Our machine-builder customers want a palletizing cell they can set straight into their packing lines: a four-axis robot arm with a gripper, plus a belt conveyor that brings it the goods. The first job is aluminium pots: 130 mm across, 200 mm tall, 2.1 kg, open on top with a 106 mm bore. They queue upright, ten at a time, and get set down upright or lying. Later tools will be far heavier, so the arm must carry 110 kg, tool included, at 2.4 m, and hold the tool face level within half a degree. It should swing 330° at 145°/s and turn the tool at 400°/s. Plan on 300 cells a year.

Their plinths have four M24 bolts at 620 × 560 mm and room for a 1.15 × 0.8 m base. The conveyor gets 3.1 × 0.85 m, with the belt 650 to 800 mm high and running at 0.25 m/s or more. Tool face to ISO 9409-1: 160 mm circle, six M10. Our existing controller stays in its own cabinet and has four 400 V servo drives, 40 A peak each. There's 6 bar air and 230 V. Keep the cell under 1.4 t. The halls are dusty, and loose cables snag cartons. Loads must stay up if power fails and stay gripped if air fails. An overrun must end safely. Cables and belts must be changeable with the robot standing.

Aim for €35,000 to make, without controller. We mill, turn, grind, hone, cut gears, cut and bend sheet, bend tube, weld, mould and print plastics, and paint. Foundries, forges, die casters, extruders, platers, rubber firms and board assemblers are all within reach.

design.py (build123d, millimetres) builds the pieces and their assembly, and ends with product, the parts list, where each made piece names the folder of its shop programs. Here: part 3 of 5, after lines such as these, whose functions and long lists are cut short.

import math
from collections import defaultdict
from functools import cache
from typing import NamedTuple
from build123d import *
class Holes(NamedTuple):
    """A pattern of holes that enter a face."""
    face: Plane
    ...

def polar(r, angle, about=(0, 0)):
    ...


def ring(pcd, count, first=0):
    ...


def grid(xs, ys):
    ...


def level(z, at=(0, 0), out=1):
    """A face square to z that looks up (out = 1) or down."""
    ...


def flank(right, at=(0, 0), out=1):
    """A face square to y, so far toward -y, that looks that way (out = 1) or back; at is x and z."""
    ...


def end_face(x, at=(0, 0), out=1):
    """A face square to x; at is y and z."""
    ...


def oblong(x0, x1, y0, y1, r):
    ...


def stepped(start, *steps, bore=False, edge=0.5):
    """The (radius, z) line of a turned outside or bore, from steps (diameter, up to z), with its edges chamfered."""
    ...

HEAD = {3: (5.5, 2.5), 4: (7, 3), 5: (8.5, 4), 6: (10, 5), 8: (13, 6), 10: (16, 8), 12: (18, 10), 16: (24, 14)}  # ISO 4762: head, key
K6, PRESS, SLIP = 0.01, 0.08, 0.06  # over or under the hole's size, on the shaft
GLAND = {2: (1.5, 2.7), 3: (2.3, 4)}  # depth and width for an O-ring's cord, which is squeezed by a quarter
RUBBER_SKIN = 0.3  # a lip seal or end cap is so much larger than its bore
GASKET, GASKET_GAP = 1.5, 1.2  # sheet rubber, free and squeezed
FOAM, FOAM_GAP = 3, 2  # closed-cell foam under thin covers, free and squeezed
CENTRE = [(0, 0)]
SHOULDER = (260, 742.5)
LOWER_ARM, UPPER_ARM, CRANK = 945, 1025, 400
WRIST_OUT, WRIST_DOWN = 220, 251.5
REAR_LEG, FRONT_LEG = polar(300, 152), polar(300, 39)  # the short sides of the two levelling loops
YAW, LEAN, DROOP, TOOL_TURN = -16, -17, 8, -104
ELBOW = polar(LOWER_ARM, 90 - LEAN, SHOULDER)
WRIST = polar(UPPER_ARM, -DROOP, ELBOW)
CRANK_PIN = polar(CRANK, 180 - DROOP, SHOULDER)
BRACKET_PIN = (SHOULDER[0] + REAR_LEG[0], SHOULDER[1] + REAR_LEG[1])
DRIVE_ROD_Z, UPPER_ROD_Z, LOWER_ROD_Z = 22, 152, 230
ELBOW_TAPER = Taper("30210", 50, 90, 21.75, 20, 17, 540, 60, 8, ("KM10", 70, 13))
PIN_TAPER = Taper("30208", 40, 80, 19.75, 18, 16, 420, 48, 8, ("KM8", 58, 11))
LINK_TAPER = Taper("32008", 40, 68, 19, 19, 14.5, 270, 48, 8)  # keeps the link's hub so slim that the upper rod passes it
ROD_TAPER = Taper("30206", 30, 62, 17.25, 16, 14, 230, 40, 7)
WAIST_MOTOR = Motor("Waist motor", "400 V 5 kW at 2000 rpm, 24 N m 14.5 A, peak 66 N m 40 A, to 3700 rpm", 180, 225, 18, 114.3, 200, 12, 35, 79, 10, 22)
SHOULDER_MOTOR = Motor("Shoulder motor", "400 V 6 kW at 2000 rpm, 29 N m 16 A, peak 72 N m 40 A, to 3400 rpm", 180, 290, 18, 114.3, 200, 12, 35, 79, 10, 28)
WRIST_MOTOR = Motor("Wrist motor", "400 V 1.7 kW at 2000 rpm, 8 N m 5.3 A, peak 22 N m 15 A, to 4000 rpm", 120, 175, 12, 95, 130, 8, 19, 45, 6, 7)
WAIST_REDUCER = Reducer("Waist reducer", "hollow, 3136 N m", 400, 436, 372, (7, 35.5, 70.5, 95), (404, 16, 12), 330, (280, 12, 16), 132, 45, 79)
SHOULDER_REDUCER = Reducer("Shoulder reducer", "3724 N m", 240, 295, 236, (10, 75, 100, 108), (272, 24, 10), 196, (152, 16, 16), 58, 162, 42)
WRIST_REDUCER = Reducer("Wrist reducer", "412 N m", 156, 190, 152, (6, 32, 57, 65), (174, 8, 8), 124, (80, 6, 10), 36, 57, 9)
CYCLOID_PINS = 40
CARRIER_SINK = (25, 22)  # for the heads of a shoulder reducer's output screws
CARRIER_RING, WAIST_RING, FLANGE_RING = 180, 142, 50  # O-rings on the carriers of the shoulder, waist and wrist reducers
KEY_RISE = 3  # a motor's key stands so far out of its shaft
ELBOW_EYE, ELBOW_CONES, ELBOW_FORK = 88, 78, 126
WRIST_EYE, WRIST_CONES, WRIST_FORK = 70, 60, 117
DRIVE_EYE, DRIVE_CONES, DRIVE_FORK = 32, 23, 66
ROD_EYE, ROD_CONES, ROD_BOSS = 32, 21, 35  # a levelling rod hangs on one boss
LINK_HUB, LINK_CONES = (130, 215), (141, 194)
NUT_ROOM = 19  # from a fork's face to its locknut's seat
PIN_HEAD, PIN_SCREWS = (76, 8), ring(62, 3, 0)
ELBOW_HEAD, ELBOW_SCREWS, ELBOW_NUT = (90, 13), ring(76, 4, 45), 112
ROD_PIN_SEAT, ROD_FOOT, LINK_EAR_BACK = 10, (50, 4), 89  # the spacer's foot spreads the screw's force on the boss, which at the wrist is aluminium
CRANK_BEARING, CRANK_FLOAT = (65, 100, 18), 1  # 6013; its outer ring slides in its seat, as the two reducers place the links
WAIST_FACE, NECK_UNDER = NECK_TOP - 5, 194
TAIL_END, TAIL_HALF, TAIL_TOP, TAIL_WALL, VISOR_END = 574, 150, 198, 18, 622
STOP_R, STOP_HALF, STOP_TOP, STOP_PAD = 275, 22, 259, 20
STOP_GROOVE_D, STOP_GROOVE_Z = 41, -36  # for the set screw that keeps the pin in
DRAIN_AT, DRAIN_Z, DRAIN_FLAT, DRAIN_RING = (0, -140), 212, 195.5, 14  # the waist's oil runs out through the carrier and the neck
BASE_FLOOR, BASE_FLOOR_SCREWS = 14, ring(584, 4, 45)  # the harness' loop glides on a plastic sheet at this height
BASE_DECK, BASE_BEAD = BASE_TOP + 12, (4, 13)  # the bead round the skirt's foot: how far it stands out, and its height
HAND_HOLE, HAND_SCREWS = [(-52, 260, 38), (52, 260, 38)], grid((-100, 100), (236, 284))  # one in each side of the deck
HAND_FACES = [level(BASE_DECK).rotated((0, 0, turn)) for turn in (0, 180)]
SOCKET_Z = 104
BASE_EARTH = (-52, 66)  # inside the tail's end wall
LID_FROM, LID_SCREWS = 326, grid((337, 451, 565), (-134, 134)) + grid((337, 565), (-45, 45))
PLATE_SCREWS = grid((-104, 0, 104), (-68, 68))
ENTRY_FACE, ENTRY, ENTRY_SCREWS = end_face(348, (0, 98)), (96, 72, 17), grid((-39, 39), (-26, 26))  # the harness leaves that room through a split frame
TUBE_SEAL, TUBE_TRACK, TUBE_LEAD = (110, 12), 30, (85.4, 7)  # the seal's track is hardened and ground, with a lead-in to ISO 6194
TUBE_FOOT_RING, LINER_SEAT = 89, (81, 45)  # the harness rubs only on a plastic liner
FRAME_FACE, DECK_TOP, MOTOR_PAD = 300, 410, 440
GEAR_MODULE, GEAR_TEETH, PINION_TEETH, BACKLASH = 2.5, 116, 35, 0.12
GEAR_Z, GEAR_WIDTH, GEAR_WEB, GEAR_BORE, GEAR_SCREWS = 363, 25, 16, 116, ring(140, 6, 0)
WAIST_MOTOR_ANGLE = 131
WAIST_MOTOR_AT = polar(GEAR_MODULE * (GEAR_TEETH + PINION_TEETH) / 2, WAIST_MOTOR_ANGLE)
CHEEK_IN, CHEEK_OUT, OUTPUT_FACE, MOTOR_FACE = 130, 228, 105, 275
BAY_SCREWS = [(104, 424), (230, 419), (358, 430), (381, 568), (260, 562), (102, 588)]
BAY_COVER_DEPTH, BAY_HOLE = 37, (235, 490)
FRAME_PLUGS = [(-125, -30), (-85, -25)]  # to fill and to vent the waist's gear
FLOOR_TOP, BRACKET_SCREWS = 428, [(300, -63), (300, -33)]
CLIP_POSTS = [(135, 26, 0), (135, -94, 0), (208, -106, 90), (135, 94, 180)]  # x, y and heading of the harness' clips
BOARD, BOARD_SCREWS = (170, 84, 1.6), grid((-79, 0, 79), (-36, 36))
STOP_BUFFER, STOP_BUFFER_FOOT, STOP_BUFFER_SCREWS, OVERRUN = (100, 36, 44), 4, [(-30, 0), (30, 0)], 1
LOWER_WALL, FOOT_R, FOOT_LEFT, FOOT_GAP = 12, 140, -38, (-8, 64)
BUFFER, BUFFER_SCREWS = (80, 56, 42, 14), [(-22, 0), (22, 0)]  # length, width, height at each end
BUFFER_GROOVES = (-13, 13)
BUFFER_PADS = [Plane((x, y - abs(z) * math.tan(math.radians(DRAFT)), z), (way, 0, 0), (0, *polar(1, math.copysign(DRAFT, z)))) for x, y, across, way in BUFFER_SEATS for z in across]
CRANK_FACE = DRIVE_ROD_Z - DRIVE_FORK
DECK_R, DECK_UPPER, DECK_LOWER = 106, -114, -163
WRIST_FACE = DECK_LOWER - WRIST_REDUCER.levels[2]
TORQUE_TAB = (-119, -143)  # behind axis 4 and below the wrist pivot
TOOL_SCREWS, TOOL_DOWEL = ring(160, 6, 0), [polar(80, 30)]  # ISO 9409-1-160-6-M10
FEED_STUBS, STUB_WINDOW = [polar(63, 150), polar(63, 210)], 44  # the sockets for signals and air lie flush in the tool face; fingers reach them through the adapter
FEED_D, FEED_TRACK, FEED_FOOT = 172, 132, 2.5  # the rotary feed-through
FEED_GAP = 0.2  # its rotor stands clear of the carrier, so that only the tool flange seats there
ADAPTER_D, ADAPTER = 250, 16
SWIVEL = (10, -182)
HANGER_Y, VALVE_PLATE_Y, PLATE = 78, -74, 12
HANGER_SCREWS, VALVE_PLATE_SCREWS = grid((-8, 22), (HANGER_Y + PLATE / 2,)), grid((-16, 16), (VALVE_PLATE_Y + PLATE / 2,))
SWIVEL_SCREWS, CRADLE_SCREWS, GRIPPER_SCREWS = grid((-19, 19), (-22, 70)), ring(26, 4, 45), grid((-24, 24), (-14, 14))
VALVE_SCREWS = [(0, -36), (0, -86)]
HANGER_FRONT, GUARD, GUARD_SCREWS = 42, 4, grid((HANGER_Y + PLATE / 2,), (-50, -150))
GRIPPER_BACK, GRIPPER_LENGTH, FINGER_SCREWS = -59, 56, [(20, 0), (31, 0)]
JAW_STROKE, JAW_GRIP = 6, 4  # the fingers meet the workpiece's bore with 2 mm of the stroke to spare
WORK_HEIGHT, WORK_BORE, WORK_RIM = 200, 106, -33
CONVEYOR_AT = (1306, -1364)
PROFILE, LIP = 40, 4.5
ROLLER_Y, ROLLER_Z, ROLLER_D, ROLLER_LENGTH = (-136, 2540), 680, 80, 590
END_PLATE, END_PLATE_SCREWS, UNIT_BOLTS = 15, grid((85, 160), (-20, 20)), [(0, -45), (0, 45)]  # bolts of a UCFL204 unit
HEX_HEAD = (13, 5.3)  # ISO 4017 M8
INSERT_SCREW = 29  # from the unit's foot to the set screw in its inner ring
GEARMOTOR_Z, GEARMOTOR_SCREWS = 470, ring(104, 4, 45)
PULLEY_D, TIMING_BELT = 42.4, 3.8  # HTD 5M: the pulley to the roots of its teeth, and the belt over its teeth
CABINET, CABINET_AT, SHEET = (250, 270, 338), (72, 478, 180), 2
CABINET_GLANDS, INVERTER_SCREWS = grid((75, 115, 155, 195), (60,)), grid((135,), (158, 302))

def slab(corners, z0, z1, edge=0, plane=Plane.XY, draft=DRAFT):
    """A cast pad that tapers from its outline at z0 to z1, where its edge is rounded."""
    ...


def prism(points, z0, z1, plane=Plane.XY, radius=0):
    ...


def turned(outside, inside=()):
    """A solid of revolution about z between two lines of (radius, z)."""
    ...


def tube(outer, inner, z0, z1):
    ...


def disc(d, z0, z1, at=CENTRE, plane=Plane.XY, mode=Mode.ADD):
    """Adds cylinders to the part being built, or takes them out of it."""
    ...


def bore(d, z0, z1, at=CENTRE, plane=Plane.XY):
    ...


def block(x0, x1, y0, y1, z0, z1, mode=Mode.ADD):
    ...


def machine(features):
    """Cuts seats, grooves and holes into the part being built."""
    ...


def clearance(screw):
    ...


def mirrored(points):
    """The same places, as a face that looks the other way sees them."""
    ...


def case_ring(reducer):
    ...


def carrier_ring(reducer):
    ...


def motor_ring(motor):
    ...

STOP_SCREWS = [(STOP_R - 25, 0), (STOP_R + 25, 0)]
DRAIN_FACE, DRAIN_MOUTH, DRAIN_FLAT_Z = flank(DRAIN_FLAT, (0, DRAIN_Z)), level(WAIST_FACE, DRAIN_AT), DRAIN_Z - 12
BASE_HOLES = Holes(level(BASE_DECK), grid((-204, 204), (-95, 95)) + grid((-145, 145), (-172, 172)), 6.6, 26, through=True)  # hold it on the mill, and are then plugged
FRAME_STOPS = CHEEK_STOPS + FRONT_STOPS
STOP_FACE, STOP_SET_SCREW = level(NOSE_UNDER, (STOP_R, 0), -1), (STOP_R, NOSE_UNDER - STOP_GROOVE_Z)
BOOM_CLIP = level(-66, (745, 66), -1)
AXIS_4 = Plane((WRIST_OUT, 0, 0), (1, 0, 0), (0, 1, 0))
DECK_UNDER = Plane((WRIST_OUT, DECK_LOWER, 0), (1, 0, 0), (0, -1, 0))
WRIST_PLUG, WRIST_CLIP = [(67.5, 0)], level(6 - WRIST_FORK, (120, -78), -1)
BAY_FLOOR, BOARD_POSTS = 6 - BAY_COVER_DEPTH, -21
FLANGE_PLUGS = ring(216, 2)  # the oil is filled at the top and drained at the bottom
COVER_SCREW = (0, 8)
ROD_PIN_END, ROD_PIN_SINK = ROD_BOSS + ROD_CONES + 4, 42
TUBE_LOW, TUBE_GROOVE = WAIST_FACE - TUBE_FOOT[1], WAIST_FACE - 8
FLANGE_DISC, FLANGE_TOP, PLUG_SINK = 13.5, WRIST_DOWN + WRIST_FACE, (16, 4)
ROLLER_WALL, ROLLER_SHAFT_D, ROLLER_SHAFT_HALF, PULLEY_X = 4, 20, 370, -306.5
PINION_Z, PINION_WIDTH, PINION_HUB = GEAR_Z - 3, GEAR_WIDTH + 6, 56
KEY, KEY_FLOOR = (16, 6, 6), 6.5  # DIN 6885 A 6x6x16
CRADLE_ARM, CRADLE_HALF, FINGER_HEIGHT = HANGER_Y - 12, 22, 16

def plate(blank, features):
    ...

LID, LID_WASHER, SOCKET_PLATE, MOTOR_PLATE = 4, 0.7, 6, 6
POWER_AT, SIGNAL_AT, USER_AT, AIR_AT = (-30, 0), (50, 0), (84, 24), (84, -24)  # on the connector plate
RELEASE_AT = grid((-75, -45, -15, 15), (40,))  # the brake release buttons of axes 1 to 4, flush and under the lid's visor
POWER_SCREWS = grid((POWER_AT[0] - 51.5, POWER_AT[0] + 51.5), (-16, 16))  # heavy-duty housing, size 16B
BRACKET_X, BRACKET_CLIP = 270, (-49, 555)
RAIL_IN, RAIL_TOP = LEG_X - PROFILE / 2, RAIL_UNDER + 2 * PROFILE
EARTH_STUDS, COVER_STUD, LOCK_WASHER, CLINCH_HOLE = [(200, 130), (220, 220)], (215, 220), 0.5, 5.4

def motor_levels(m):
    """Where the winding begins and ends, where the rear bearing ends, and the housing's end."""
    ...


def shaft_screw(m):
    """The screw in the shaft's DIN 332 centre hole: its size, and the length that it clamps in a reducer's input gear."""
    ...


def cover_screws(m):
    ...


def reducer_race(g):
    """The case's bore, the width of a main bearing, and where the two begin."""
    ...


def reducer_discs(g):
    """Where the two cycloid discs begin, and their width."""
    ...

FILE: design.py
def make_reducer_case(g):
    z0, z1, z2, z3 = g.levels
    race, width, (low, high) = reducer_race(g)
    with BuildPart() as case:
        add(turned(stepped(z0, (g.body - SLIP, z1), (g.flange, z2), (g.spigot - SLIP, z3), edge=1), stepped(z0, (g.carrier + 0.2, low), (race, z3), bore=True, edge=0)))
        disc((race - g.carrier) / 3, low + width, high, ring(race, CYCLOID_PINS))
        bore(clearance(g.case_holes[2]), z1, z2, case_ring(g))
        if g is WAIST_REDUCER:  # flutes for the screws' heads
            bore(21, z0, z1, case_ring(g))
    return case.part

def make_reducer_carrier(g):
    _, width, (low, high) = reducer_race(g)
    screw, end = g.carrier_holes[2], g.levels[3]
    with BuildPart() as carrier:
        add(turned(stepped(0, (g.carrier - SLIP, low + width))))
        disc(g.carrier - SLIP, high, end)
        disc(screw + 10, low + width, high, carrier_ring(g))
        bore(g.bore, 0, end)
        if g is WAIST_REDUCER:
            bore(g.bore + 7, 0, 18)
            bore(8, 0, low + width, [DRAIN_AT])
        if g is SHOULDER_REDUCER:
            machine([Holes(level(end), carrier_ring(g), clearance(screw), end, sink=CARRIER_SINK)])
        else:
            bore(screw, 0, 2 * screw, carrier_ring(g))
    return carrier.part


def make_reducer_disc(g):
    """Drawn on the axis, without its orbit and without the first stage that drives it"""
    race, lobes = reducer_race(g)[0], CYCLOID_PINS - 1
    tip = race - (race - g.carrier) / 3 - 0.4
    with BuildPart() as part:
        with BuildSketch():
            Circle(tip / 2)
            with PolarLocations(tip / 2 + 0.012 * tip, lobes):
                Circle(0.028 * tip, mode=Mode.SUBTRACT)
            with Locations(*carrier_ring(g)):
                Circle(g.carrier_holes[2] / 2 + 5.1, mode=Mode.SUBTRACT)
            Circle(g.bore / 2, mode=Mode.SUBTRACT)
        extrude(amount=reducer_discs(g)[1])
    return part.part


def make_reducer_bearing(g):
    race, width, _ = reducer_race(g)
    return tube(race, g.carrier, 0, width)


def make_reducer_input(g, motor=None, face=0):
    """The gear that is keyed and screwed to a motor's shaft; on the hollow reducer, a flanged sleeve for the centre gear."""
    with BuildPart() as gear:
        if motor:
            add(turned(stepped(20, (g.bore - 3, face - 8))))  # the oil passes round it
            screw, grip = shaft_screw(motor)
            bore(HEAD[screw][0] + 2, 0, face - motor.reach - grip)
            bore(clearance(screw), 0, face)
            bore(motor.shaft, face - motor.reach - 1, face)
            block(0, motor.shaft / 2 + KEY_RISE + 0.3, -motor.key / 2, motor.key / 2, face - motor.reach - 1, face, Mode.SUBTRACT)
        else:
            top = GEAR_Z - WAIST_FACE
            add(turned(stepped(12, (g.bore + 6, 17.9), (g.bore - 0.2, g.levels[3] + 0.1), (g.bore + 8, top - 16), (160, top), (GEAR_BORE - SLIP, top + 8)), [(52, 12), (52, top + 8)]))
            bore(8, top - 16, top, GEAR_SCREWS)
    return gear.part


# ---------------------------------------------------------------- Bought: bearings, seals and fasteners
def raceway(t, z):
    return t.od / 2 - 0.19 * (t.od - t.bore) + z * math.tan(math.radians(14))


def make_crank_bearing(outer):
    """One ring."""
    bore_d, od, width = CRANK_BEARING
    r, middle, seat = 40 + 0.05 * outer, width / 2, [((od if outer else bore_d) / 2, z) for z in (0, width)]
    track = [(r, 0), (r, middle - 5), (r + 5, middle - 2), (r + 5, middle + 2), (r, middle + 5), (r, width)]
    return turned(seat, track) if outer else turned(track, seat)


def make_cup(t):
    return turned([(t.od / 2 - 1, 0), (t.od / 2, 1), (t.od / 2, t.cup)], [(raceway(t, 0) + 0.04, 0), (raceway(t, t.cup) + 0.04, t.cup)])


def make_cone(t):
    """The inner ring with its rollers and cage."""
    low, high, rib = t.width - t.cone, t.cup - 0.5, t.track / 2 + 3
    return turned([(rib - 2, low), (rib - 2, low + 1), (raceway(t, low + 1), low + 1), (raceway(t, high), high), (rib, high + 1.5), (rib, t.width)],
                  [(t.bore / 2, low), (t.bore / 2, t.width - 1), (t.bore / 2 + 1, t.width)])


def make_o_ring(d, cord):
    with BuildPart() as o_ring:
        Torus((d + cord) / 2, cord / 2)
    return o_ring.part


def make_seal(track, od, width):
    return turned(stepped(0, (od + RUBBER_SKIN, width)), [(od / 2 - 2, 0), (od / 2 - 2, width - 2), (track / 2 + 2.5, width - 2), (track / 2 + 2, 1), (track / 2, 2), (track / 2 + 1, width)])


def make_cap(od):
    return turned([*stepped(0, (od + RUBBER_SKIN, 7)), (od / 6, 7), (od / 6 - 1, 8)], [(od / 2 - 2.5, 0), (od / 2 - 2.5, 5), (0, 5), (0, 8)])


def make_hole_plug():
    return turned(stepped(-10, (BASE_HOLES.d + 1.2, 0), (11, 2)))


def make_locknut(t):
    _, d, width = t.nut
    with BuildPart() as nut:
        add(turned([(d / 2 - 4, 0), (d / 2, 2), (d / 2, width)], [(t.bore / 2, 0), (t.bore / 2, width)]))
        with PolarLocations(d / 2, 4):
            Box(5, 6, 3 * width, mode=Mode.SUBTRACT)
    return nut.part


def make_screw(d, length, head=None):
    diameter, key = HEAD[d]
    head = head or [(diameter / 2, 0), (diameter / 2, 0.9 * d), (diameter / 2 - 0.1 * d, d)]
    with BuildPart() as screw:
        add(turned([(d / 2 - 0.5, -length), (d / 2, 0.5 - length), (d / 2, 0), *head]))
        with BuildSketch(Plane.XY.offset(head[-1][1])):
            RegularPolygon(min(key, 1.4 * head[-1][0]) / 2, 6, major_radius=False)
        extrude(amount=-0.55 * head[-1][1], mode=Mode.SUBTRACT)
    return screw.part


def make_button_screw(length):
    return make_screw(8, length, [(7, 0), (7, 0.7), (5.8, 2.6), (3.6, 4.4)])


def make_take_up_screw():
    with BuildPart() as screw:
        add(turned([(3.4, -40), (4, -39.4), (4, 0)]))
        hexagon(HEX_HEAD[0], 0, HEX_HEAD[1])
    return screw.part


def make_clinch_nut():
    return turned(stepped(-1.4, (CLINCH_HOLE + 0.04, 0), (7.9, 2), edge=0), [(2, -1.4), (2, 2)])


def make_oil_plug():
    return make_screw(10, 8, [(7, 0), (7, 2.8), (3.6, 3)])


def make_slot_nut():
    with BuildPart() as nut:
        half = [(3.9, 1.2), (3.9, 0), (6.75, 0), (6.75, -4), (4.35, -6.4)]
        add(prism([(-y, z) for y, z in half] + half[::-1], -11, 11, Plane.YZ))
        bore(8, -7, 2)
    return nut.part


def hexagon(across, z0, z1):
    add(prism(ring(across / math.cos(math.pi / 6), 6), z0, z1))


def make_nut(d, across, height):
    with BuildPart() as nut:
        hexagon(across, 0, height)
        bore(d, 0, height)
    return nut.part


# ---------------------------------------------------------------- Bought: buffers, clips and sockets
def make_buffer():
    length, width, high, low = BUFFER
    with BuildPart() as buffer:
        add(prism([(-length / 2, 0), (length / 2, 0), (length / 2, high), (-length / 2, low)], -width / 2, width / 2, Plane.XZ, 3))
        block(-length, length, -8, 8, 8, high, Mode.SUBTRACT)
        for x in BUFFER_GROOVES:
            block(x - 1.5, x + 1.5, -width, width, (high + low) / 2 + x * (high - low) / length - 8, high, Mode.SUBTRACT)
        bore(9, 0, 8, BUFFER_SCREWS)
    return buffer.part


def make_stop_buffer(height=STOP_BUFFER[2]):
    length, width, _ = STOP_BUFFER
    return plate(slab(oblong(-length / 2, length / 2, -width / 2, width / 2, 4), 0, height, 2, draft=0),
                 [Holes(level(height), STOP_BUFFER_SCREWS, clearance(6), height, sink=(11, height - STOP_BUFFER_FOOT))])


def make_stop_pad():
    with BuildPart() as pad:
        add(slab(oblong(STOP_R - 42, STOP_R + 42, -STOP_HALF - STOP_PAD, STOP_HALF + STOP_PAD, 12), STOP_TOP - 56, STOP_TOP, draft=0))
        block(STOP_R - 50, STOP_R + 50, -STOP_HALF, STOP_HALF, 0, STOP_TOP - 8, Mode.SUBTRACT)
        bore(5, STOP_TOP - 56, STOP_TOP, grid((STOP_R - 26, STOP_R + 26), (-STOP_HALF - STOP_PAD, STOP_HALF + STOP_PAD)))  # grooves between its ribs
        bore(9, STOP_TOP - 8, STOP_TOP, STOP_SCREWS)
    return pad.part


def clip_eye(d):
    return Vector(0, -d / 2 - 12, d / 2 + 2)


def make_clip(d):
    """A rubber-lined P-clip, with its screw hole at the origin and the cable along x."""
    eye = clip_eye(d)
    with BuildPart() as clip:
        disc(d + 4, -8, 8, [(eye.Y, eye.Z)], Plane.YZ)
        block(-8, 8, eye.Y, 9, 0, 2)
        bore(d, -8, 8, [(eye.Y, eye.Z + 0.01)], Plane.YZ)
        bore(clearance(8), 0, 2)
    return clip.part


def make_cable_clip():
    with BuildPart() as clip:
        block(-13, 13, -13, 13, 0, 2)
        block(-6, 6, -5, 5, 2, 14)
        bore(7, -5, 5, [(0, 8)], Plane.XZ)
        block(-1.5, 1.5, -5, 5, 8, 14, Mode.SUBTRACT)
    return clip.part


def make_grommet():
    return turned(stepped(-3, (48, 0), (40, 18), (48, 21), edge=1), stepped(-3, (28, 21), bore=True, edge=3))


def make_cable_entry():
    """Each cable and the hose has a slit insert of its own; drawn with one bore"""
    width, height, depth = ENTRY
    with BuildPart() as entry:
        add(slab(oblong(-width / 2, width / 2, -height / 2, height / 2, 6), 0, depth, 2, draft=0))
        bore(CLIPS["Trunk clip"], 0, depth)
        bore(clearance(5), 0, depth, ENTRY_SCREWS)
    return entry.part


def make_power_socket():
    with BuildPart() as socket:
        x = POWER_AT[0]
        add(slab(oblong(x - 57, x + 57, -22, 22, 4), 0, 4, draft=0))
        add(slab(oblong(x - 42, x + 42, -17, 17, 3), -24, 28, draft=0))
        block(x - 39, x + 39, -14, 14, 12, 28, Mode.SUBTRACT)
        disc(4, 12, 24, grid([x - 31.5 + 9 * k for k in range(8)], (-6, 6)))
        bore(4.5, 0, 4, POWER_SCREWS)
    return socket.part


# The brake release buttons
RELEASE_BARREL = 12  # barrel thread, major diameter
RELEASE_HEAD = 14  # head diameter
RELEASE_HEAD_H = 1.5  # head height
RELEASE_BUTTON = 9  # button diameter
RELEASE_RAISE = 0.3  # how far the button stands above the head
RELEASE_TRAVEL = 1.5  # button travel
RELEASE_THREAD_L = 12  # threaded length behind the panel's front
RELEASE_DEPTH = 18  # depth behind the panel's front, without the tabs
RELEASE_TABS = [[-2.5, 0], [2.5, 0]]  # tabs' places, x and y
RELEASE_TAB_L = 5  # tab length
RELEASE_NUT = 14  # nut across flats
RELEASE_PANEL = 2  # panel thickness for which the nut is drawn
RELEASE_RING = []  # diameter of the light ring, on lit sizes


def make_release_body():
    with BuildPart() as body:
        with Locations((0, 0, RELEASE_HEAD_H / 2)):
            Cylinder(RELEASE_HEAD / 2, RELEASE_HEAD_H)
        chamfer(body.edges().sort_by(Axis.Z)[-1], 0.8)
        with Locations((0, 0, -RELEASE_THREAD_L / 2)):
            Cylinder(RELEASE_BARREL / 2, RELEASE_THREAD_L)
        with Locations((0, 0, -RELEASE_DEPTH / 2)):
            Cylinder(RELEASE_BARREL / 2 - 1, RELEASE_DEPTH)  # plastic switch block
        with Locations(*[(x, y, -RELEASE_DEPTH - RELEASE_TAB_L / 2) for x, y in RELEASE_TABS]):
            Box(0.5, 2.2 if RELEASE_BARREL < 14 else 2.8, RELEASE_TAB_L)
        with Locations(*[Location((x, y, -RELEASE_DEPTH - RELEASE_TAB_L + 2), (0, 90, 0)) for x, y in RELEASE_TABS]):
            Cylinder(0.6, 1, mode=Mode.SUBTRACT)
        for ring in RELEASE_RING:  # light ring round the button
            with Locations((0, 0, RELEASE_HEAD_H)):
                Cylinder(ring / 2, 0.5, mode=Mode.SUBTRACT)
        with Locations((0, 0, RELEASE_HEAD_H - 2.6 - RELEASE_TRAVEL)):
            Cylinder(RELEASE_BUTTON / 2 + 0.1, 9, align=(Align.CENTER, Align.CENTER, Align.MIN), mode=Mode.SUBTRACT)
    return body.part


def make_release_button():
    with BuildPart() as button:
        with Locations((0, 0, RELEASE_HEAD_H - 2.5)):
            Cylinder(RELEASE_BUTTON / 2, 2.5 + RELEASE_RAISE, align=(Align.CENTER, Align.CENTER, Align.MIN))
        fillet(button.edges().sort_by(Axis.Z)[-1], 0.25)
    return button.part


def make_release_nut():
    with BuildPart() as nut:
        with BuildSketch(Plane.XY.offset(-RELEASE_PANEL)):
            RegularPolygon(RELEASE_NUT / 2, 6, major_radius=False)
            Circle(RELEASE_BARREL / 2 + 0.04, mode=Mode.SUBTRACT)
        extrude(amount=-3)
    return nut.part


def make_bulkhead(thread, nose, hole, behind=14, depth=16):
    """A round socket, hose fitting or cable gland that stands on a wall at z = 0."""
    with BuildPart() as part:
        disc(thread, -behind, 0)
        hexagon(thread + 4, 0, 5)
        disc(nose, 5, 22)
        bore(hole, 22 - depth, 22)
    return part.part


# ---------------------------------------------------------------- Bought: gripper units
FEED_PORTS = [Vector(-16, 94, 26), Vector(-16, 110, 26)]  # signals and air, looking back


def make_feed_stator():
    """The fixed ring of the rotary feed-through, with the post that keeps it from turning. Its bore, 20 long, holds a thin-section bearing (7) and
    the air groove between two seals (12); outside these, three brushes run on flat tracks on the rotor's foot"""
    low, high = FLANGE_DISC + FEED_FOOT + 0.5, FLANGE_TOP + 5
    with BuildPart() as stator:
        add(tube(FEED_D, FEED_TRACK + 0.2, low, high))
        block(TORQUE_TAB[0], -78, -8, 8, 22, 30)
        disc(16, 22, WRIST_DOWN + TORQUE_TAB[1], [(TORQUE_TAB[0], 0)])
        bore(6.6, 0, WRIST_DOWN, [(TORQUE_TAB[0], 0)])
        block(-16, 10, 78, 118, 17, 35)
    return stator.part


def make_feed_rotor():
    top = FLANGE_TOP + 5
    with BuildPart() as rotor:
        add(turned(stepped(FLANGE_DISC, (FEED_D - 4, FLANGE_DISC + FEED_FOOT), (FEED_TRACK, top), edge=0),
                   stepped(FLANGE_DISC, (110.2, FLANGE_TOP - FEED_GAP), (WRIST_REDUCER.carrier + 0.5, top), bore=True, edge=0)))
        disc(14, 0, FLANGE_DISC, FEED_STUBS)
    return rotor.part


def make_swivel_body():
    with BuildPart() as body:
        add(slab(oblong(-26, 26, -30, 84, 5), 0, 32, 2, draft=0))
        for x in (-8, 8):  # the sensors of its two ends
            block(x - 3, x + 3, 34, 82, 32, 36)
        bore(38.1, 0, 20)
        machine([Holes(level(32), SWIVEL_SCREWS, 5.5, 32, sink=(9, 7))])
    return body.part


def make_swivel_table():
    with BuildPart() as table:
        disc(38, -PLATE - 2, 19.9)
        bore(5, -PLATE - 2, -PLATE + 8, CRADLE_SCREWS)
    return table.part


def make_valve_block():
    with BuildPart() as valves:
        add(slab(oblong(-26, 26, -94, -28, 2), 0, 25, draft=0))
        for y in (-78, -60):
            block(-24, 24, y, y + 16, 25, 42)
        block(-42, -26, -74, -32, 2, 12)  # elbows for the gripper's hoses and lead
        bore(5.5, 0, 25, VALVE_SCREWS)
    return valves.part


def make_gripper_body():
    with BuildPart() as body:
        add(turned(stepped(0, (76, GRIPPER_LENGTH), edge=1)))
        with Locations((0, 0, GRIPPER_LENGTH - 5)), PolarLocations(24, 3):
            Box(34, 12.1, 10, mode=Mode.SUBTRACT)
        with Locations((0, 0, GRIPPER_LENGTH - 8)), PolarLocations(24, 3):
            Box(34, 18.1, 4.1, mode=Mode.SUBTRACT)
        block(-39, -30, -17, 17, 2, 24)  # pad for the ports and the check valve
        bore(6, 0, 14, GRIPPER_SCREWS)
    return body.part


def make_gripper_jaw():
    with BuildPart() as jaw:
        block(7 + JAW_GRIP, 38 - JAW_STROKE + JAW_GRIP, -6, 6, GRIPPER_LENGTH - 10, GRIPPER_LENGTH + 3)
        block(7 + JAW_GRIP, 38 - JAW_STROKE + JAW_GRIP, -9, 9, GRIPPER_LENGTH - 10, GRIPPER_LENGTH - 6)
        bore(4, GRIPPER_LENGTH - 8, GRIPPER_LENGTH + 3, FINGER_SCREWS)
    return jaw.part


def make_workpiece():
    return turned(stepped(0, (130, 44), (116, 49), (124, 70), (116, 75), (124, 96), (116, 101), (124, 126), (112, 142), (WORK_BORE + PRESS, 150), edge=1), [(50, 0), (48, 3), (0, 3), (0, 11), (50, 11), (50, 150)])


def make_workpiece_collar():
    return turned(stepped(142, (122, WORK_HEIGHT), edge=1), stepped(142, (WORK_BORE, WORK_HEIGHT), bore=True, edge=1))


# ---------------------------------------------------------------- Bought: conveyor units
def make_foot():
    with BuildPart() as foot:
        add(slab([(0, -54, 14), (0, 0, 26), (0, 54, 14), (-0.01, 0, 26)], 0, 10, draft=0))  # lugs for M10 floor anchors
        add(turned([(25, 0), (25, 4), (11, 16), (6, 18), (6, 78)]))
        hexagon(17, 21, 28)
        bore(clearance(10), 0, 10, [(0, -54), (0, 54)])
    return foot.part


def make_bearing_unit():
    with BuildPart() as unit:
        add(slab([(0, -45, 11.5), (0, 0, 30), (0, 45, 11.5), (-0.01, 0, 30)], 0, 11, draft=0))
        add(slab([(0, 0, 29)], 11, 25.5, 3))
        bore(34.1, 0, 26)
        bore(12, 0, 11, UNIT_BOLTS)
    return unit.part


def make_belt(centres, radius, thickness, width):
    with BuildPart() as belt:
        with BuildSketch():
            SlotCenterToCenter(centres, 2 * (radius + thickness))
            SlotCenterToCenter(centres, 2 * radius, mode=Mode.SUBTRACT)
        extrude(amount=width / 2, both=True)
    return belt.part


def make_pulley():
    with BuildPart() as pulley:
        add(turned(stepped(-9.5, (52, -8.2), (PULLEY_D, 8.2), (52, 9.5), edge=0), [(ROLLER_SHAFT_D / 2, -9.5), (ROLLER_SHAFT_D / 2, 9.5)]))
        block(-KEY[1] / 2, KEY[1] / 2, 0, KEY_FLOOR + KEY[2] + 0.3, -10, 10, Mode.SUBTRACT)
        bore(6, 0, PULLEY_D / 2 + 1, plane=Plane.XZ)
    return pulley.part


def make_bearing_insert():
    with BuildPart() as insert:
        add(tube(34, ROLLER_SHAFT_D, 2.3, 33.3))  # UC204
        bore(6, 0, 18, [(0, INSERT_SCREW)], Plane.XZ)
    return insert.part


def make_set_screw():
    with BuildPart() as screw:
        add(turned([(2.4, -6), (3, -5.4), (3, 0)]))
        with BuildSketch():
            RegularPolygon(1.5, 6, major_radius=False)
        extrude(amount=-2.3, mode=Mode.SUBTRACT)
    return screw.part


def make_key():
    with BuildPart() as key:
        with BuildSketch():
            SlotOverall(*KEY[:2])
        extrude(amount=KEY[2])
    return key.part


def make_gearmotor():
    with BuildPart() as motor:
        add(slab(oblong(-45, 45, -45, 45, 8), 0, 85, draft=0))
        add(slab([(0, 0, 45)], 85, 220, 6, draft=0))
        add(slab(oblong(-28, 28, 100, 170, 5), -40, -78, 3, Plane.YZ, 0))  # terminal box
        bore(8, 0, 16, GEARMOTOR_SCREWS)
        bore(ROLLER_SHAFT_D + 0.1, 0, 40)
    return motor.part


def make_gearmotor_shaft():
    with BuildPart() as shaft:
        disc(ROLLER_SHAFT_D, -45, 39.9)
        block(-KEY[1] / 2, KEY[1] / 2, 0, KEY_FLOOR + KEY[2], -43, -26)
    return shaft.part


def make_inverter():
    y = INVERTER_SCREWS[0][0]
    with BuildPart() as inverter:
        block(y - 40, y + 40, 150, 310, 0, 4)
        add(slab(oblong(y - 40, y + 40, 166, 294, 4), 4, 120, 3, draft=0))
        bore(4.5, 0, 4, INVERTER_SCREWS)
    return inverter.part


def make_sensor():
    with BuildPart() as sensor:
        block(-14, 14, -30, 10, 0, 2)
        block(-12, 12, -30, -16, 2, 34)
        disc(9, 12, 13, [(-23, 24)], Plane.YZ)
        bore(9, 0, 2)
    return sensor.part


# ---------------------------------------------------------------- Where each copy sits, and the order of assembly
# Socket screws are of class 12.9, and set with thread locker on the robot. Those of the rod pins are tightened to only 75 N m (35 kN), for the wrist's aluminium.
# A shoulder's 16 M16 hold 12500 N m on oily faces and 18800 dry, and its case's 24 M10 18600. The slotted nuts are tightened to 150 N m against the distance rings.
FLIP = Rot(180, 0, 0)
ON_FRAME = Rot(0, 0, YAW)
SIDE = ON_FRAME * Plane.XZ.location


def link_place(at, angle=0, z=0):
    return SIDE * Pos(*at, z) * Rot(0, 0, angle)


ON_LOWER, ON_CRANK, ON_UPPER = link_place(SHOULDER, 90 - LEAN), link_place(SHOULDER, 180 - DROOP), link_place(ELBOW, -DROOP)
ON_LINK, ON_WRIST = link_place(ELBOW), link_place(WRIST)
ON_DRIVE_ROD, ON_LOWER_ROD = link_place(CRANK_PIN, 90 - LEAN, DRIVE_ROD_Z), link_place(BRACKET_PIN, 90 - LEAN, LOWER_ROD_Z)
ON_UPPER_ROD = ON_LINK * Pos(*FRONT_LEG, UPPER_ROD_Z) * Rot(0, 0, -DROOP)
ON_AXIS_4 = ON_WRIST * AXIS_4.location
ON_TOOL = ON_AXIS_4 * Pos(0, 0, -WRIST_DOWN) * Rot(0, 0, TOOL_TURN)
ON_SWIVEL = ON_TOOL * Plane((SWIVEL[0], HANGER_Y + PLATE, SWIVEL[1]), (-1, 0, 0), (0, 1, 0)).location
ON_GRIPPER = ON_TOOL * end_face(GRIPPER_BACK, (0, SWIVEL[1])).location
ON_WAIST_MOTOR = ON_FRAME * Pos(*WAIST_MOTOR_AT, MOTOR_PAD)
ON_WRIST_MOTOR = ON_AXIS_4 * Pos(0, 0, DECK_UPPER) * Rot(0, 0, 180)
ON_SHOULDER = {1: link_place(SHOULDER), -1: link_place(SHOULDER, 90) * FLIP}
ON_TAIL = end_face(TAIL_END, (0, SOCKET_Z)).location
ON_SOCKETS = ON_TAIL * Pos(0, 0, GASKET_GAP)
ON_CONVEYOR = Pos(*CONVEYOR_AT)
ON_CABINET = ON_CONVEYOR * Pos(CABINET_AT)
ON_GEARMOTOR = ON_CONVEYOR * end_face(MOTOR_PLATE - RAIL_IN, (ROLLER_Y[1], GEARMOTOR_Z)).location
CLIPS, CLIP_POST = {"Trunk clip": 28, "Branch clip": 16, "Motor clip": 16}, 36
UP, DOWN = (0, 0, 1), (0, 0, -1)

PLACES, BODIES, JOINS, ORDER = defaultdict(list), defaultdict(list, ground=[]), [], []


def spot(place, *point):
    return [round(v, 4) for v in (place * Pos(*(point or (0, 0, 0)))).position]


def heading(place, way=UP):
    return [round(v, 7) for v in ((place * Pos(way)).position - place.position).normalized()]


def copy(name, body, place):
    PLACES[name].append(place)
    BODIES[body].append(f"{name}-{len(PLACES[name])}")
    return BODIES[body][-1]


def put(steps, copies, way=None, travel=150):
    steps.append({"put": copies, "from": list(way), "travel": travel} if way and steps else {"put": copies})


def fit(steps, name, body, place, way=UP, travel=150, **joins):
    """Adds one copy, which comes from that way in its own coordinates; joins are kind=copy."""
    one = copy(name, body, place)
    put(steps, [one], heading(place, way), travel)
    JOINS.extend([one, other, kind] for kind, other in joins.items())
    return one


def screws(steps, name, body, face, points, z=0):
    put(steps, [copy(name, body, face * Pos(*p, z)) for p in points], heading(face), int(name.rpartition("x")[2]) + 20)


def group(steps, name, inner, way, travel):
    steps.append({"group": name, "steps": inner})
    steps.append({"put": ["@" + name], "from": list(way), "travel": travel})


def fit_o_ring(steps, body, face, d, cord):
    """Lays an O-ring, drawn free, in its gland under a face."""
    fit(steps, f"O-ring {d:.0f}x{cord}", body, face * Pos(0, 0, -GLAND[cord][0] / 2), travel=200)


def seal_name(t):
    return "Link seal" if t is LINK_TAPER else f"Seal {t.track}"


def fit_bearings(steps, kind, t, middle, cones, eye, housing, outer, inner, sealed=(1, -1)):
    """Two taper rollers back to back in an eye, packed with grease, with their distance ring and seals. Gives the cones."""
    fitted = []
    for way in (1, -1):
        side = middle if way > 0 else middle * FLIP
        cup, cone = (copy(f"{part} {t.name}", body, side * Pos(0, 0, cones - t.width)) for part, body in (("Cup", outer), ("Cone", inner)))
        put(steps, [cup, cone], heading(side), 60)
        JOINS.append([cup, housing, "press"])
        if way in sealed:
            fit(steps, seal_name(t), outer, side * Pos(0, 0, eye - t.seal), travel=30, press=housing)
        if way > 0:
            fit(steps, kind + " ring", inner, middle * Pos(0, 0, t.cone - cones), DOWN, 2 * eye)
        fitted.append(cone)
    return fitted


def fit_fork_pin(steps, kind, middle, fork, cones_at, housing, body):
    """The pin slides through by hand; its nut clamps sleeve, cones and ring against its shoulder."""
    fit(steps, kind + " pin", body, middle, travel=2 * fork + 20)
    screws(steps, "Screw M6x20", body, middle, PIN_SCREWS, fork + PIN_HEAD[1])
    fit(steps, kind + " sleeve", body, middle * FLIP * Pos(0, 0, cones_at), travel=70)
    fit(steps, "Locknut KM8", body, middle * FLIP * Pos(0, 0, fork - NUT_ROOM), travel=30)
    fit(steps, "Cap 80", body, middle * FLIP * Pos(0, 0, fork - 7), travel=20, press=housing)


def fit_rod(name, body, place, length, bosses):
    """A levelling rod, pinned from outside to a boss at each end."""
    steps, ends = [], [place, place * Pos(length, 0, 0)]
    rod = fit(steps, name, body, place)
    pins = []
    for end, boss in zip(ends, bosses):
        cones = fit_bearings(steps, "Rod", ROD_TAPER, end, ROD_CONES, ROD_BOSS - ROD_FOOT[1] - 1, rod, body, boss, sealed=(-1,))
        pins.append(fit(steps, "Rod pin", boss, end * Pos(0, 0, -ROD_BOSS)))
        JOINS.extend([cone, pins[-1], "press"] for cone in cones)
        fit(steps, "Rod spacer", boss, end * Pos(0, 0, -ROD_BOSS), DOWN)
    group(ORDER, body, steps, heading(place), 120)
    for end, boss in zip(ends, bosses):
        screws(ORDER, "Screw M12x70", boss, end, CENTRE, ROD_PIN_SINK - ROD_BOSS)
        fit(ORDER, "Cap 62", body, end * Pos(0, 0, ROD_EYE - 7), press=rod)


def motor_copies(m, place, body, rotor, turn=0):
    _, rear, _, _ = motor_levels(m)
    return [copy(m.name + " rotor", rotor, place * Rot(0, 0, turn)), *[copy(f"{m.name} {part}", body, place) for part in ("housing", "stator", "brake", "resolver")],
            *[copy(m.name + " bearing", body, place * Pos(0, 0, z)) for z in (2, rear)]]


def close_motor(steps, m, place, body):
    """The motor comes from its maker with this cover on, and is never opened."""
    fit(steps, m.name + " cover", body, place, travel=40)
    screws(steps, "Screw M5x35", body, place, cover_screws(m), m.length - 5)


def bolt_motor(steps, m, place, body):
    """A shoulder motor's screws are laid into their flutes from the side, the others come from the motor's end; the key reaches them all from there."""
    for x, y in motor_ring(m):
        screw = copy("Screw M12x40" if m.screw == 12 else "Screw M8x25", body, place * Pos(x, y, m.flange))
        if m is SHOULDER_MOTOR:
            steps.append({"put": [screw], "path": [[60 * v for v in heading(place, way)] for way in (UP, (x, y, 0))]})
        else:
            put(steps, [screw], heading(place), m.length + 30)


def fit_geared_motor(steps, m, g, place, face, body, rotor):
    """The input gear is fitted on the bench, and goes in and out with its motor. face: from the reducer's output to the motor's flange."""
    bench, (screw, grip) = [], shaft_screw(m)
    fit_o_ring(steps, body, place, m.pilot, 2)
    put(bench, motor_copies(m, place, body, rotor))
    close_motor(bench, m, place, body)
    fit(bench, g.name + " input", rotor, place * Pos(0, 0, -face), DOWN)
    screws(bench, "Screw M12x70" if screw == 12 else "Screw M6x40", rotor, place * FLIP, CENTRE, m.reach + grip)
    group(steps, "motor of " + rotor, bench, heading(place), 170)
    bolt_motor(steps, m, place, body)


def reducer_copies(g, place, case, carrier):
    return [copy(g.name + " case", case, place), copy(g.name + " carrier", carrier, place),
            *[copy(g.name + " disc", carrier, place * Pos(0, 0, z) * Rot(0, 0, 180 * k)) for k, z in enumerate(reducer_discs(g)[0])],
            *[copy(g.name + " bearing", case, place * Pos(0, 0, z)) for z in reducer_race(g)[2]]]


def fit_plugs(steps, body, face, points):
    put(steps, [copy("Oil plug", body, face * Pos(*p)) for p in points], heading(face), 30)


def fit_clip(steps, name, body, foot):
    fit(steps, "Clip post", body, foot, travel=40)
    fit(steps, name, body, foot * Pos(0, 0, CLIP_POST), travel=40)
    screws(steps, "Screw M8x50", body, foot, CENTRE, CLIP_POST + 2)


def fit_earth(steps, face):
    fit(steps, "Lock washer", "ground", face, travel=30)  # bites through the paint, under the earth wire's lug
    fit(steps, "Earth screw", "ground", face * Pos(0, 0, LOCK_WASHER + 1), travel=30)


def build_waist():
    turret, steps, lined, motor = [], [], [], []
    frame = fit(turret, "Frame", "frame", ON_FRAME)
    reducer, output, turn = [], Pos(0, 0, WAIST_FACE), YAW + WAIST_MOTOR_ANGLE
    parts = [copy("Waist reducer input", "centre gear", output * Rot(0, 0, turn)), *reducer_copies(WAIST_REDUCER, output, "frame", "ground")]
    PLACES["Waist reducer case"][0] = ON_FRAME * output
    put(reducer, parts)
    fit(reducer, "Centre gear", "centre gear", Pos(0, 0, GEAR_Z) * Rot(0, 0, turn))
    screws(reducer, "Screw M8x30", "centre gear", Rot(0, 0, turn), GEAR_SCREWS, GEAR_Z + GEAR_WEB)
    fit_o_ring(turret, "frame", level(FRAME_FACE, out=-1).location, WAIST_REDUCER.spigot, 3)
    group(turret, "waist reducer", reducer, DOWN, 200)
    screws(turret, "Screw M12x55", "frame", ON_FRAME * FLIP, case_ring(WAIST_REDUCER), -WAIST_FACE - WAIST_REDUCER.levels[1])
    fit(turret, "Stop pin", "frame", ON_FRAME * STOP_FACE.location)
    fit(turret, "Set screw", "frame", ON_FRAME * flank(STOP_GROOVE_D / 2 + 6, STOP_SET_SCREW).location, travel=40)
    base = fit(steps, "Base", "ground", Location())
    for at in BASE_HOLES.at:
        fit(steps, "Hole plug", "ground", Pos(*at, BASE_DECK), travel=20, press=base)
    fit_plugs(steps, "ground", DRAIN_FACE.location, CENTRE)
    fit_o_ring(steps, "ground", DRAIN_MOUTH.location, DRAIN_RING, 3)
    fit(steps, "Stop pad", "ground", Location())
    screws(steps, "Screw M8x20", "ground", Location(), STOP_SCREWS, STOP_TOP)
    fit(lined, "Cable tube", "ground", Location(), press=base)
    fit(lined, "Tube liner", "ground", Location(), travel=250, press="Cable tube-1")
    lined.append({"put": [copy(f"O-ring {TUBE_FOOT_RING}x3", "ground", Pos(0, 0, TUBE_GROOVE))], "in_place": "opened"})  # stretched over the foot
    group(steps, "cable tube", lined, UP, 60)
    fit_o_ring(steps, "ground", output, WAIST_RING, 3)
    group(steps, "turret", turret, UP, 250)
    screws(steps, "Screw M16x60", "ground", FLIP, carrier_ring(WAIST_REDUCER), -NECK_UNDER)
    fit(steps, "Seal 90", "frame", ON_FRAME * Pos(0, 0, DECK_TOP - TUBE_SEAL[1]), travel=60, press=frame)
    for k, name in enumerate(("Glide sheet", "Base floor")):
        fit(steps, name, "ground", FLIP * Pos(0, 0, k * SHEET - BASE_FLOOR), travel=40)
    screws(steps, "Screw M6x16", "ground", FLIP, BASE_FLOOR_SCREWS, 2 * SHEET - BASE_FLOOR)
    ORDER.extend([{"group": "waist", "steps": steps}, {"put": ["@waist"]}])
    mesh = WAIST_MOTOR_ANGLE + 180 + 180 / PINION_TEETH  # a gap of the pinion faces a tooth of the gear
    put(motor, motor_copies(WAIST_MOTOR, ON_WAIST_MOTOR, "frame", "rotor 1", mesh))
    close_motor(motor, WAIST_MOTOR, ON_WAIST_MOTOR, "frame")
    pinion = ON_WAIST_MOTOR * Pos(0, 0, PINION_Z - MOTOR_PAD) * Rot(0, 0, mesh)
    fit(motor, "Pinion", "rotor 1", pinion, DOWN)
    fit(motor, "Pinion washer", "rotor 1", pinion * FLIP)
    screws(motor, "Screw M12x30", "rotor 1", pinion * FLIP, CENTRE, 4)
    fit_o_ring(ORDER, "frame", ON_WAIST_MOTOR, WAIST_MOTOR.pilot, 2)
    group(ORDER, "waist motor", motor, UP, 130)
    bolt_motor(ORDER, WAIST_MOTOR, ON_WAIST_MOTOR, "frame")
    fit_plugs(ORDER, "frame", ON_FRAME * Pos(0, 0, MOTOR_PAD), FRAME_PLUGS)
    fit(ORDER, "Cable bracket", "frame", ON_FRAME)
    screws(ORDER, "Screw M8x16", "frame", ON_FRAME, BRACKET_SCREWS, FLOOR_TOP + 3)
    riser = ON_FRAME * Plane((BRACKET_X, *BRACKET_CLIP), DOWN, (-1, 0, 0)).location
    fit(ORDER, "Branch clip", "frame", riser, travel=40)
    screws(ORDER, "Screw M8x16", "frame", riser, CENTRE, 2)
    fit(ORDER, "Nut M8", "frame", riser * FLIP * Pos(0, 0, 3), travel=25)
    for k, (x, y, turn) in enumerate(CLIP_POSTS):
        fit_clip(ORDER, "Motor clip" if k else "Trunk clip", "frame", ON_FRAME * Pos(x, y, FLOOR_TOP) * Rot(0, 0, turn))
    fit(ORDER, "Grommet", "frame", link_place(BAY_HOLE, 0, -CHEEK_IN) * FLIP, travel=40, snap=frame)

def build_shoulder():
    steps = []
    for seat in FRAME_STOPS:
        fit(ORDER, "Back buffer" if seat is FRAME_STOPS[0] else "Stop buffer", "frame", ON_FRAME * seat.location, travel=40)
        screws(ORDER, "Screw M6x16", "frame", ON_FRAME * seat.location, STOP_BUFFER_SCREWS, STOP_BUFFER_FOOT)
    fit(steps, "Lower arm", "lower arm", ON_LOWER)
    for pad in BUFFER_PADS:
        fit(steps, "Buffer", "lower arm", ON_LOWER * pad.location)
        screws(steps, "Screw M8x20", "lower arm", ON_LOWER * pad.location, BUFFER_SCREWS, 8)
    crank = []
    fit(crank, "Crank", "crank", ON_CRANK)
    stub = fit(crank, "Crank stub", "crank", ON_CRANK * Pos(0, 0, CRANK_FACE), press="Crank-1")
    rings = [copy("Crank bearing " + part, body, ON_LOWER * Pos(0, 0, FOOT_LEFT)) for part, body in (("outer", "lower arm"), ("inner", "crank"))]
    put(crank, rings, heading(SIDE))
    JOINS.append([rings[1], stub, "press"])
    group(steps, "crank", crank, heading(SIDE, DOWN), 250)
    group(ORDER, "lower arm", steps, heading(SIDE, (*polar(1, 4), 0)), 800)  # from the front, between the stops
    for way, link, rotor in ((1, "lower arm", "rotor 2"), (-1, "crank", "rotor 3")):
        g, axis = SHOULDER_REDUCER, ON_SHOULDER[way]
        output = (ON_LOWER if way > 0 else ON_CRANK * FLIP) * Pos(0, 0, OUTPUT_FACE)
        fit_o_ring(ORDER, link, output, CARRIER_RING, 3)
        put(ORDER, reducer_copies(g, output, "frame", link), heading(axis))
        PLACES[g.name + " case"][-1] = axis * Pos(0, 0, OUTPUT_FACE)
        screws(ORDER, "Screw M16x110", link, output, carrier_ring(g), g.levels[3] - CARRIER_SINK[1])
        flange, upright = [], axis * Rot(0, 0, 90 * (way > 0))
        fit(flange, "Motor flange", "frame", upright * Pos(0, 0, OUTPUT_FACE + g.levels[2]))
        fit_o_ring(flange, "frame", PLACES["Motor flange"][-1] * FLIP, g.spigot, 3)
        group(ORDER, "flange of " + rotor, flange, heading(axis), 150)
        screws(ORDER, "Screw M10x60", "frame", axis, case_ring(g), CHEEK_OUT - 10)
        fit_plugs(ORDER, "frame", upright * Pos(0, 0, MOTOR_FACE), FLANGE_PLUGS)
        fit_geared_motor(ORDER, SHOULDER_MOTOR, g, axis * Pos(0, 0, MOTOR_FACE), MOTOR_FACE - OUTPUT_FACE, "frame", rotor)


def build_elbow():
    steps, rod, link = [], [], []
    arm = fit(steps, "Upper arm", "upper arm", ON_UPPER)
    fit_bearings(steps, "Elbow", ELBOW_TAPER, ON_UPPER, ELBOW_CONES, ELBOW_EYE, arm, "upper arm", "lower arm")
    fit_bearings(steps, "Wrist", PIN_TAPER, ON_WRIST, WRIST_CONES, WRIST_EYE, arm, "upper arm", "wrist")
    group(ORDER, "upper arm", steps, UP, 300)
    axis = ON_LOWER * Pos(LOWER_ARM, 0, 0)
    fit(ORDER, "Elbow shaft", "lower arm", axis, DOWN, 360)
    screws(ORDER, "Screw M6x25", "lower arm", axis * FLIP, ELBOW_SCREWS, ELBOW_FORK + ELBOW_HEAD[1])
    fit(ORDER, "Elbow cover", "lower arm", axis * FLIP * Pos(0, 0, ELBOW_FORK))
    fit(ORDER, "Set screw", "lower arm", PLACES["Elbow cover"][0] * flank((ELBOW_HEAD[0] - SLIP) / 2 + 6, COVER_SCREW).location, travel=25)
    fit(ORDER, "Elbow sleeve", "lower arm", axis * Pos(0, 0, ELBOW_CONES))
    fit(ORDER, "Locknut KM10", "lower arm", axis * Pos(0, 0, ELBOW_NUT))
    fit(rod, "Drive rod", "drive rod", ON_DRIVE_ROD)
    forks = [(ON_CRANK * Pos(CRANK, 0, DRIVE_ROD_Z), "Crank-1", "crank"), (ON_UPPER * Pos(-CRANK, 0, DRIVE_ROD_Z), arm, "upper arm")]
    for middle, _, body in forks:
        fit_bearings(rod, "Drive", PIN_TAPER, middle, DRIVE_CONES, DRIVE_EYE, "Drive rod-1", "drive rod", body)
    group(ORDER, "drive rod", rod, heading(ON_UPPER, (-1, 0, 0)), 200)
    for middle, fork, body in forks:
        fit_fork_pin(ORDER, "Drive", middle, DRIVE_FORK, DRIVE_CONES, fork, body)
    fit(link, "Elbow link", "elbow link", ON_LINK)
    middle = sum(LINK_CONES) / 2
    fit_bearings(link, "Link", LINK_TAPER, ON_LINK * Pos(0, 0, middle), LINK_CONES[1] - middle, middle - LINK_HUB[0], "Elbow link-1", "elbow link", "lower arm", sealed=(-1,))
    group(ORDER, "elbow link", link, heading(SIDE), 150)
    fit(ORDER, "Locknut KM8", "lower arm", axis * Pos(0, 0, LINK_CONES[1]))
    fit(ORDER, "Cap 68", "elbow link", ON_LINK * Pos(0, 0, LINK_HUB[1] - 7), press="Elbow link-1")


def build_wrist():
    steps, flange, g = [], [], WRIST_REDUCER
    housing = fit(steps, "Wrist housing", "wrist", ON_WRIST)
    fit_o_ring(steps, "wrist", ON_WRIST * DECK_UNDER.location, g.spigot, 2)
    put(steps, reducer_copies(g, ON_TOOL * Pos(0, 0, FLANGE_TOP), "wrist", "tool"), DOWN)
    PLACES["Wrist reducer case"][0] = ON_AXIS_4 * Pos(0, 0, WRIST_FACE)
    screws(steps, "Screw M8x40", "wrist", ON_AXIS_4 * FLIP, case_ring(g), -WRIST_FACE - g.levels[1])
    fit_plugs(steps, "wrist", ON_AXIS_4 * Pos(0, 0, DECK_UPPER), WRIST_PLUG)
    fit_geared_motor(steps, WRIST_MOTOR, g, ON_WRIST_MOTOR, DECK_UPPER - WRIST_FACE, "wrist", "rotor 4")
    fit(flange, "Tool flange", "tool", ON_TOOL)
    fit_o_ring(flange, "tool", ON_TOOL * Pos(0, 0, FLANGE_TOP), FLANGE_RING, 3)
    fit_plugs(flange, "tool", ON_TOOL * Pos(0, 0, 8 + PLUG_SINK[1]) * FLIP, CENTRE)
    put(flange, [copy("Feed-through rotor", "tool", ON_TOOL), copy("Feed-through stator", "wrist", ON_AXIS_4 * Pos(0, 0, -WRIST_DOWN))], UP)
    group(steps, "tool flange", flange, DOWN, 150)
    screws(steps, "Screw M10x30", "tool", ON_TOOL * FLIP, carrier_ring(g), -18)
    screws(steps, "Screw M6x100", "wrist", ON_AXIS_4 * FLIP, [(TORQUE_TAB[0], 0)], WRIST_DOWN - 22)
    group(ORDER, "wrist", steps, heading(ON_FRAME, (1, 0, 0)), 200)
    fit_fork_pin(ORDER, "Wrist", ON_WRIST, WRIST_FORK, WRIST_CONES, housing, "wrist")


def close_robot():
    steps, plate_steps = [], []
    fit_clip(ORDER, "Branch clip", "upper arm", ON_UPPER * BOOM_CLIP.location * Rot(0, 0, 188))
    fit_clip(ORDER, "Branch clip", "wrist", ON_WRIST * WRIST_CLIP.location * Rot(0, 0, 228))
    cover, sockets = SIDE * Pos(0, 0, -CHEEK_OUT - GASKET_GAP), ON_SOCKETS * Pos(0, 0, SOCKET_PLATE)
    fit(plate_steps, "Connector plate", "ground", ON_SOCKETS)
    fit(plate_steps, "Power socket", "ground", sockets)
    screws(plate_steps, "Screw M4x10", "ground", sockets, POWER_SCREWS, 4)
    for name, at in (("Signal socket", SIGNAL_AT), ("User socket", USER_AT), ("Air inlet", AIR_AT)):
        fit(plate_steps, name, "ground", sockets * Pos(*at))
    for k, at in enumerate(RELEASE_AT, 1):
        put(plate_steps, [copy("Release switch", "ground", sockets * Pos(*at)), copy("Release button", f"release button {k}", sockets * Pos(*at))], heading(sockets), 40)
        fit(plate_steps, "Release nut", "ground", ON_SOCKETS * Pos(*at, RELEASE_PANEL), DOWN, 30)
    fit(plate_steps, "Plate gasket", "ground", ON_SOCKETS * Pos(0, 0, -GASKET), DOWN, 40)
    fit_earth(ORDER, ON_TAIL * Pos(*BASE_EARTH, -TAIL_WALL) * FLIP)
    fit(ORDER, "Cable entry", "ground", ENTRY_FACE.location, travel=250)
    screws(ORDER, "Screw M5x25", "ground", ENTRY_FACE.location, ENTRY_SCREWS, ENTRY[2])
    group(ORDER, "connector plate", plate_steps, (1, 0, 0), 60)
    screws(ORDER, "Screw M6x20", "ground", sockets, PLATE_SCREWS)
    fit(steps, "Bay cover", "frame", cover)
    fit(steps, "Measurement board", "frame", cover * Pos(*BAY_HOLE, BOARD_POSTS))
    screws(steps, "Screw M3x8", "frame", cover * Pos(*BAY_HOLE), BOARD_SCREWS, BOARD_POSTS + BOARD[2])
    fit(steps, "Bay gasket", "frame", cover, travel=30)
    group(ORDER, "bay cover", steps, heading(SIDE, DOWN), 60)
    screws(ORDER, "Screw M6x40", "frame", cover * FLIP, mirrored(BAY_SCREWS), BAY_COVER_DEPTH - 8)
    lid = Pos(0, 0, TAIL_TOP + GASKET_GAP)
    fit(ORDER, "Lid gasket", "ground", Pos(0, 0, TAIL_TOP), travel=30)
    fit(ORDER, "Tail lid", "ground", lid, travel=30)
    fit(ORDER, "Lid washer", "ground", lid * Pos(*LID_SCREWS[0], LID), travel=30)  # bites through the paint, and earths the lid
    screws(ORDER, "Screw M6x16", "ground", lid, LID_SCREWS[:1], LID + LID_WASHER)
    screws(ORDER, "Screw M6x16", "ground", lid, LID_SCREWS[1:], LID)
    for face in HAND_FACES:  # the harness' loop is laid, and later looked at and renewed, through these holes
        fit(ORDER, "Hand gasket", "ground", face.location, travel=20)
        fit(ORDER, "Hand cover", "ground", face.offset(FOAM_GAP).location, travel=20)
        screws(ORDER, "Screw M6x16", "ground", face.location, HAND_SCREWS, FOAM_GAP + LID)


def build_gripper():
    steps, work = [], []
    fit(steps, "Adapter disc", "tool", ON_TOOL)
    fit(steps, "Dowel", "tool", ON_TOOL * Pos(*TOOL_DOWEL[0], -12), press="Adapter disc-1")
    fit(steps, "Hanger", "tool", ON_TOOL * flank(-HANGER_Y - PLATE).location, (0, -1, 0))
    valves, face = [], ON_TOOL * flank(-VALVE_PLATE_Y - PLATE).location
    fit(valves, "Valve plate", "tool", face)
    inner = face * Pos(0, sum(y for _, y in VALVE_SCREWS)) * FLIP
    fit(valves, "Valve block", "tool", inner)
    screws(valves, "Screw M5x35", "tool", inner, VALVE_SCREWS, 25)
    group(steps, "valves", valves, DOWN, 100)
    screws(steps, "Screw M6x25", "tool", ON_TOOL, HANGER_SCREWS + VALVE_PLATE_SCREWS, -7)
    put(steps, [copy("Swivel body", "tool", ON_SWIVEL), copy("Swivel table", "cradle", ON_SWIVEL)], heading(ON_SWIVEL))
    screws(steps, "Screw M5x35", "tool", ON_SWIVEL, SWIVEL_SCREWS, 25)
    group(ORDER, "hanger", steps, DOWN, 60)
    screws(ORDER, "Screw M10x20", "tool", ON_TOOL * FLIP, TOOL_SCREWS, ADAPTER - 9)
    fit(ORDER, "Cradle", "cradle", ON_TOOL * Pos(0, 0, SWIVEL[1]), (0, -1, 0))
    screws(ORDER, "Screw M5x12", "cradle", ON_TOOL * flank(-CRADLE_ARM, SWIVEL).location, CRADLE_SCREWS, -5.5)
    jaws = {f"jaw {k + 1}": ON_GRIPPER * Rot(0, 0, 120 * k) for k in range(3)}
    put(ORDER, [copy("Gripper body", "cradle", ON_GRIPPER), *[copy("Gripper jaw", body, place) for body, place in jaws.items()]], heading(ON_GRIPPER))
    screws(ORDER, "Screw M6x20", "cradle", ON_GRIPPER * FLIP, GRIPPER_SCREWS, 10)
    for body, place in jaws.items():
        fit(ORDER, "Finger", body, place * Pos(0, 0, GRIPPER_LENGTH + 3))
        screws(ORDER, "Screw M4x20", body, place, FINGER_SCREWS, GRIPPER_LENGTH + 3 + FINGER_HEIGHT - 5)
    guard = ON_TOOL * end_face(HANGER_FRONT).location
    fit(ORDER, "Valve guard", "tool", guard)
    screws(ORDER, "Screw M5x12", "tool", guard, GUARD_SCREWS, GUARD)
    fit_workpiece("cradle", ON_TOOL * end_face(WORK_RIM + WORK_HEIGHT, (0, SWIVEL[1]), -1).location, heading(ON_GRIPPER))


def fit_workpiece(body, place, way):
    steps = []
    pot = fit(steps, "Workpiece", body, place)
    fit(steps, "Workpiece collar", body, place, press=pot)
    group(ORDER, pot.lower(), steps, way, 80)
    return pot


def brace(steps, name, place, length, way, travel, ends=(0, 1)):
    """A profile with a button screw in each end, slid by their heads along its neighbours' slots."""
    inner = []
    one = fit(inner, name, "ground", place)
    for end in ends:
        screws(inner, "Button screw M8x20", "ground", place * Pos(0, 0, length) if end else place * FLIP, CENTRE, LIP)
    group(steps, one.lower(), inner, way, travel)


def slot_nuts(steps, faces, way, travel):
    """Slides nuts into a slot from its open end; each face has its x along the slot."""
    put(steps, [copy("Slot nut", "ground", face * Pos(0, 0, -LIP)) for face in faces], way, travel)


def lock_on_shaft(steps, body, hub, z=0):
    fit(steps, "Set screw", body, hub * flank(ROLLER_SHAFT_D / 2 + 6, (0, z)).location, travel=25)


def along_x(y, z, x=-RAIL_IN):
    return ON_CONVEYOR * end_face(x, (y, z)).location


def along_y(x, y, z):
    return ON_CONVEYOR * Plane((x, y, z), (-1, 0, 0), (0, 1, 0)).location


def on_top(x, y, z):
    return ON_CONVEYOR * Pos(x, y, z) * Rot(0, 0, 90)


def fit_clinched(steps, name, place, x, points):
    """A sheet with nuts pressed into its face at x; it flows into their knurls and grooves"""
    sheet = fit(steps, name, "ground", place)
    for at in points:
        fit(steps, "Clinch nut", "ground", place * end_face(x, at, -1).location, travel=15, press=sheet)
    return sheet
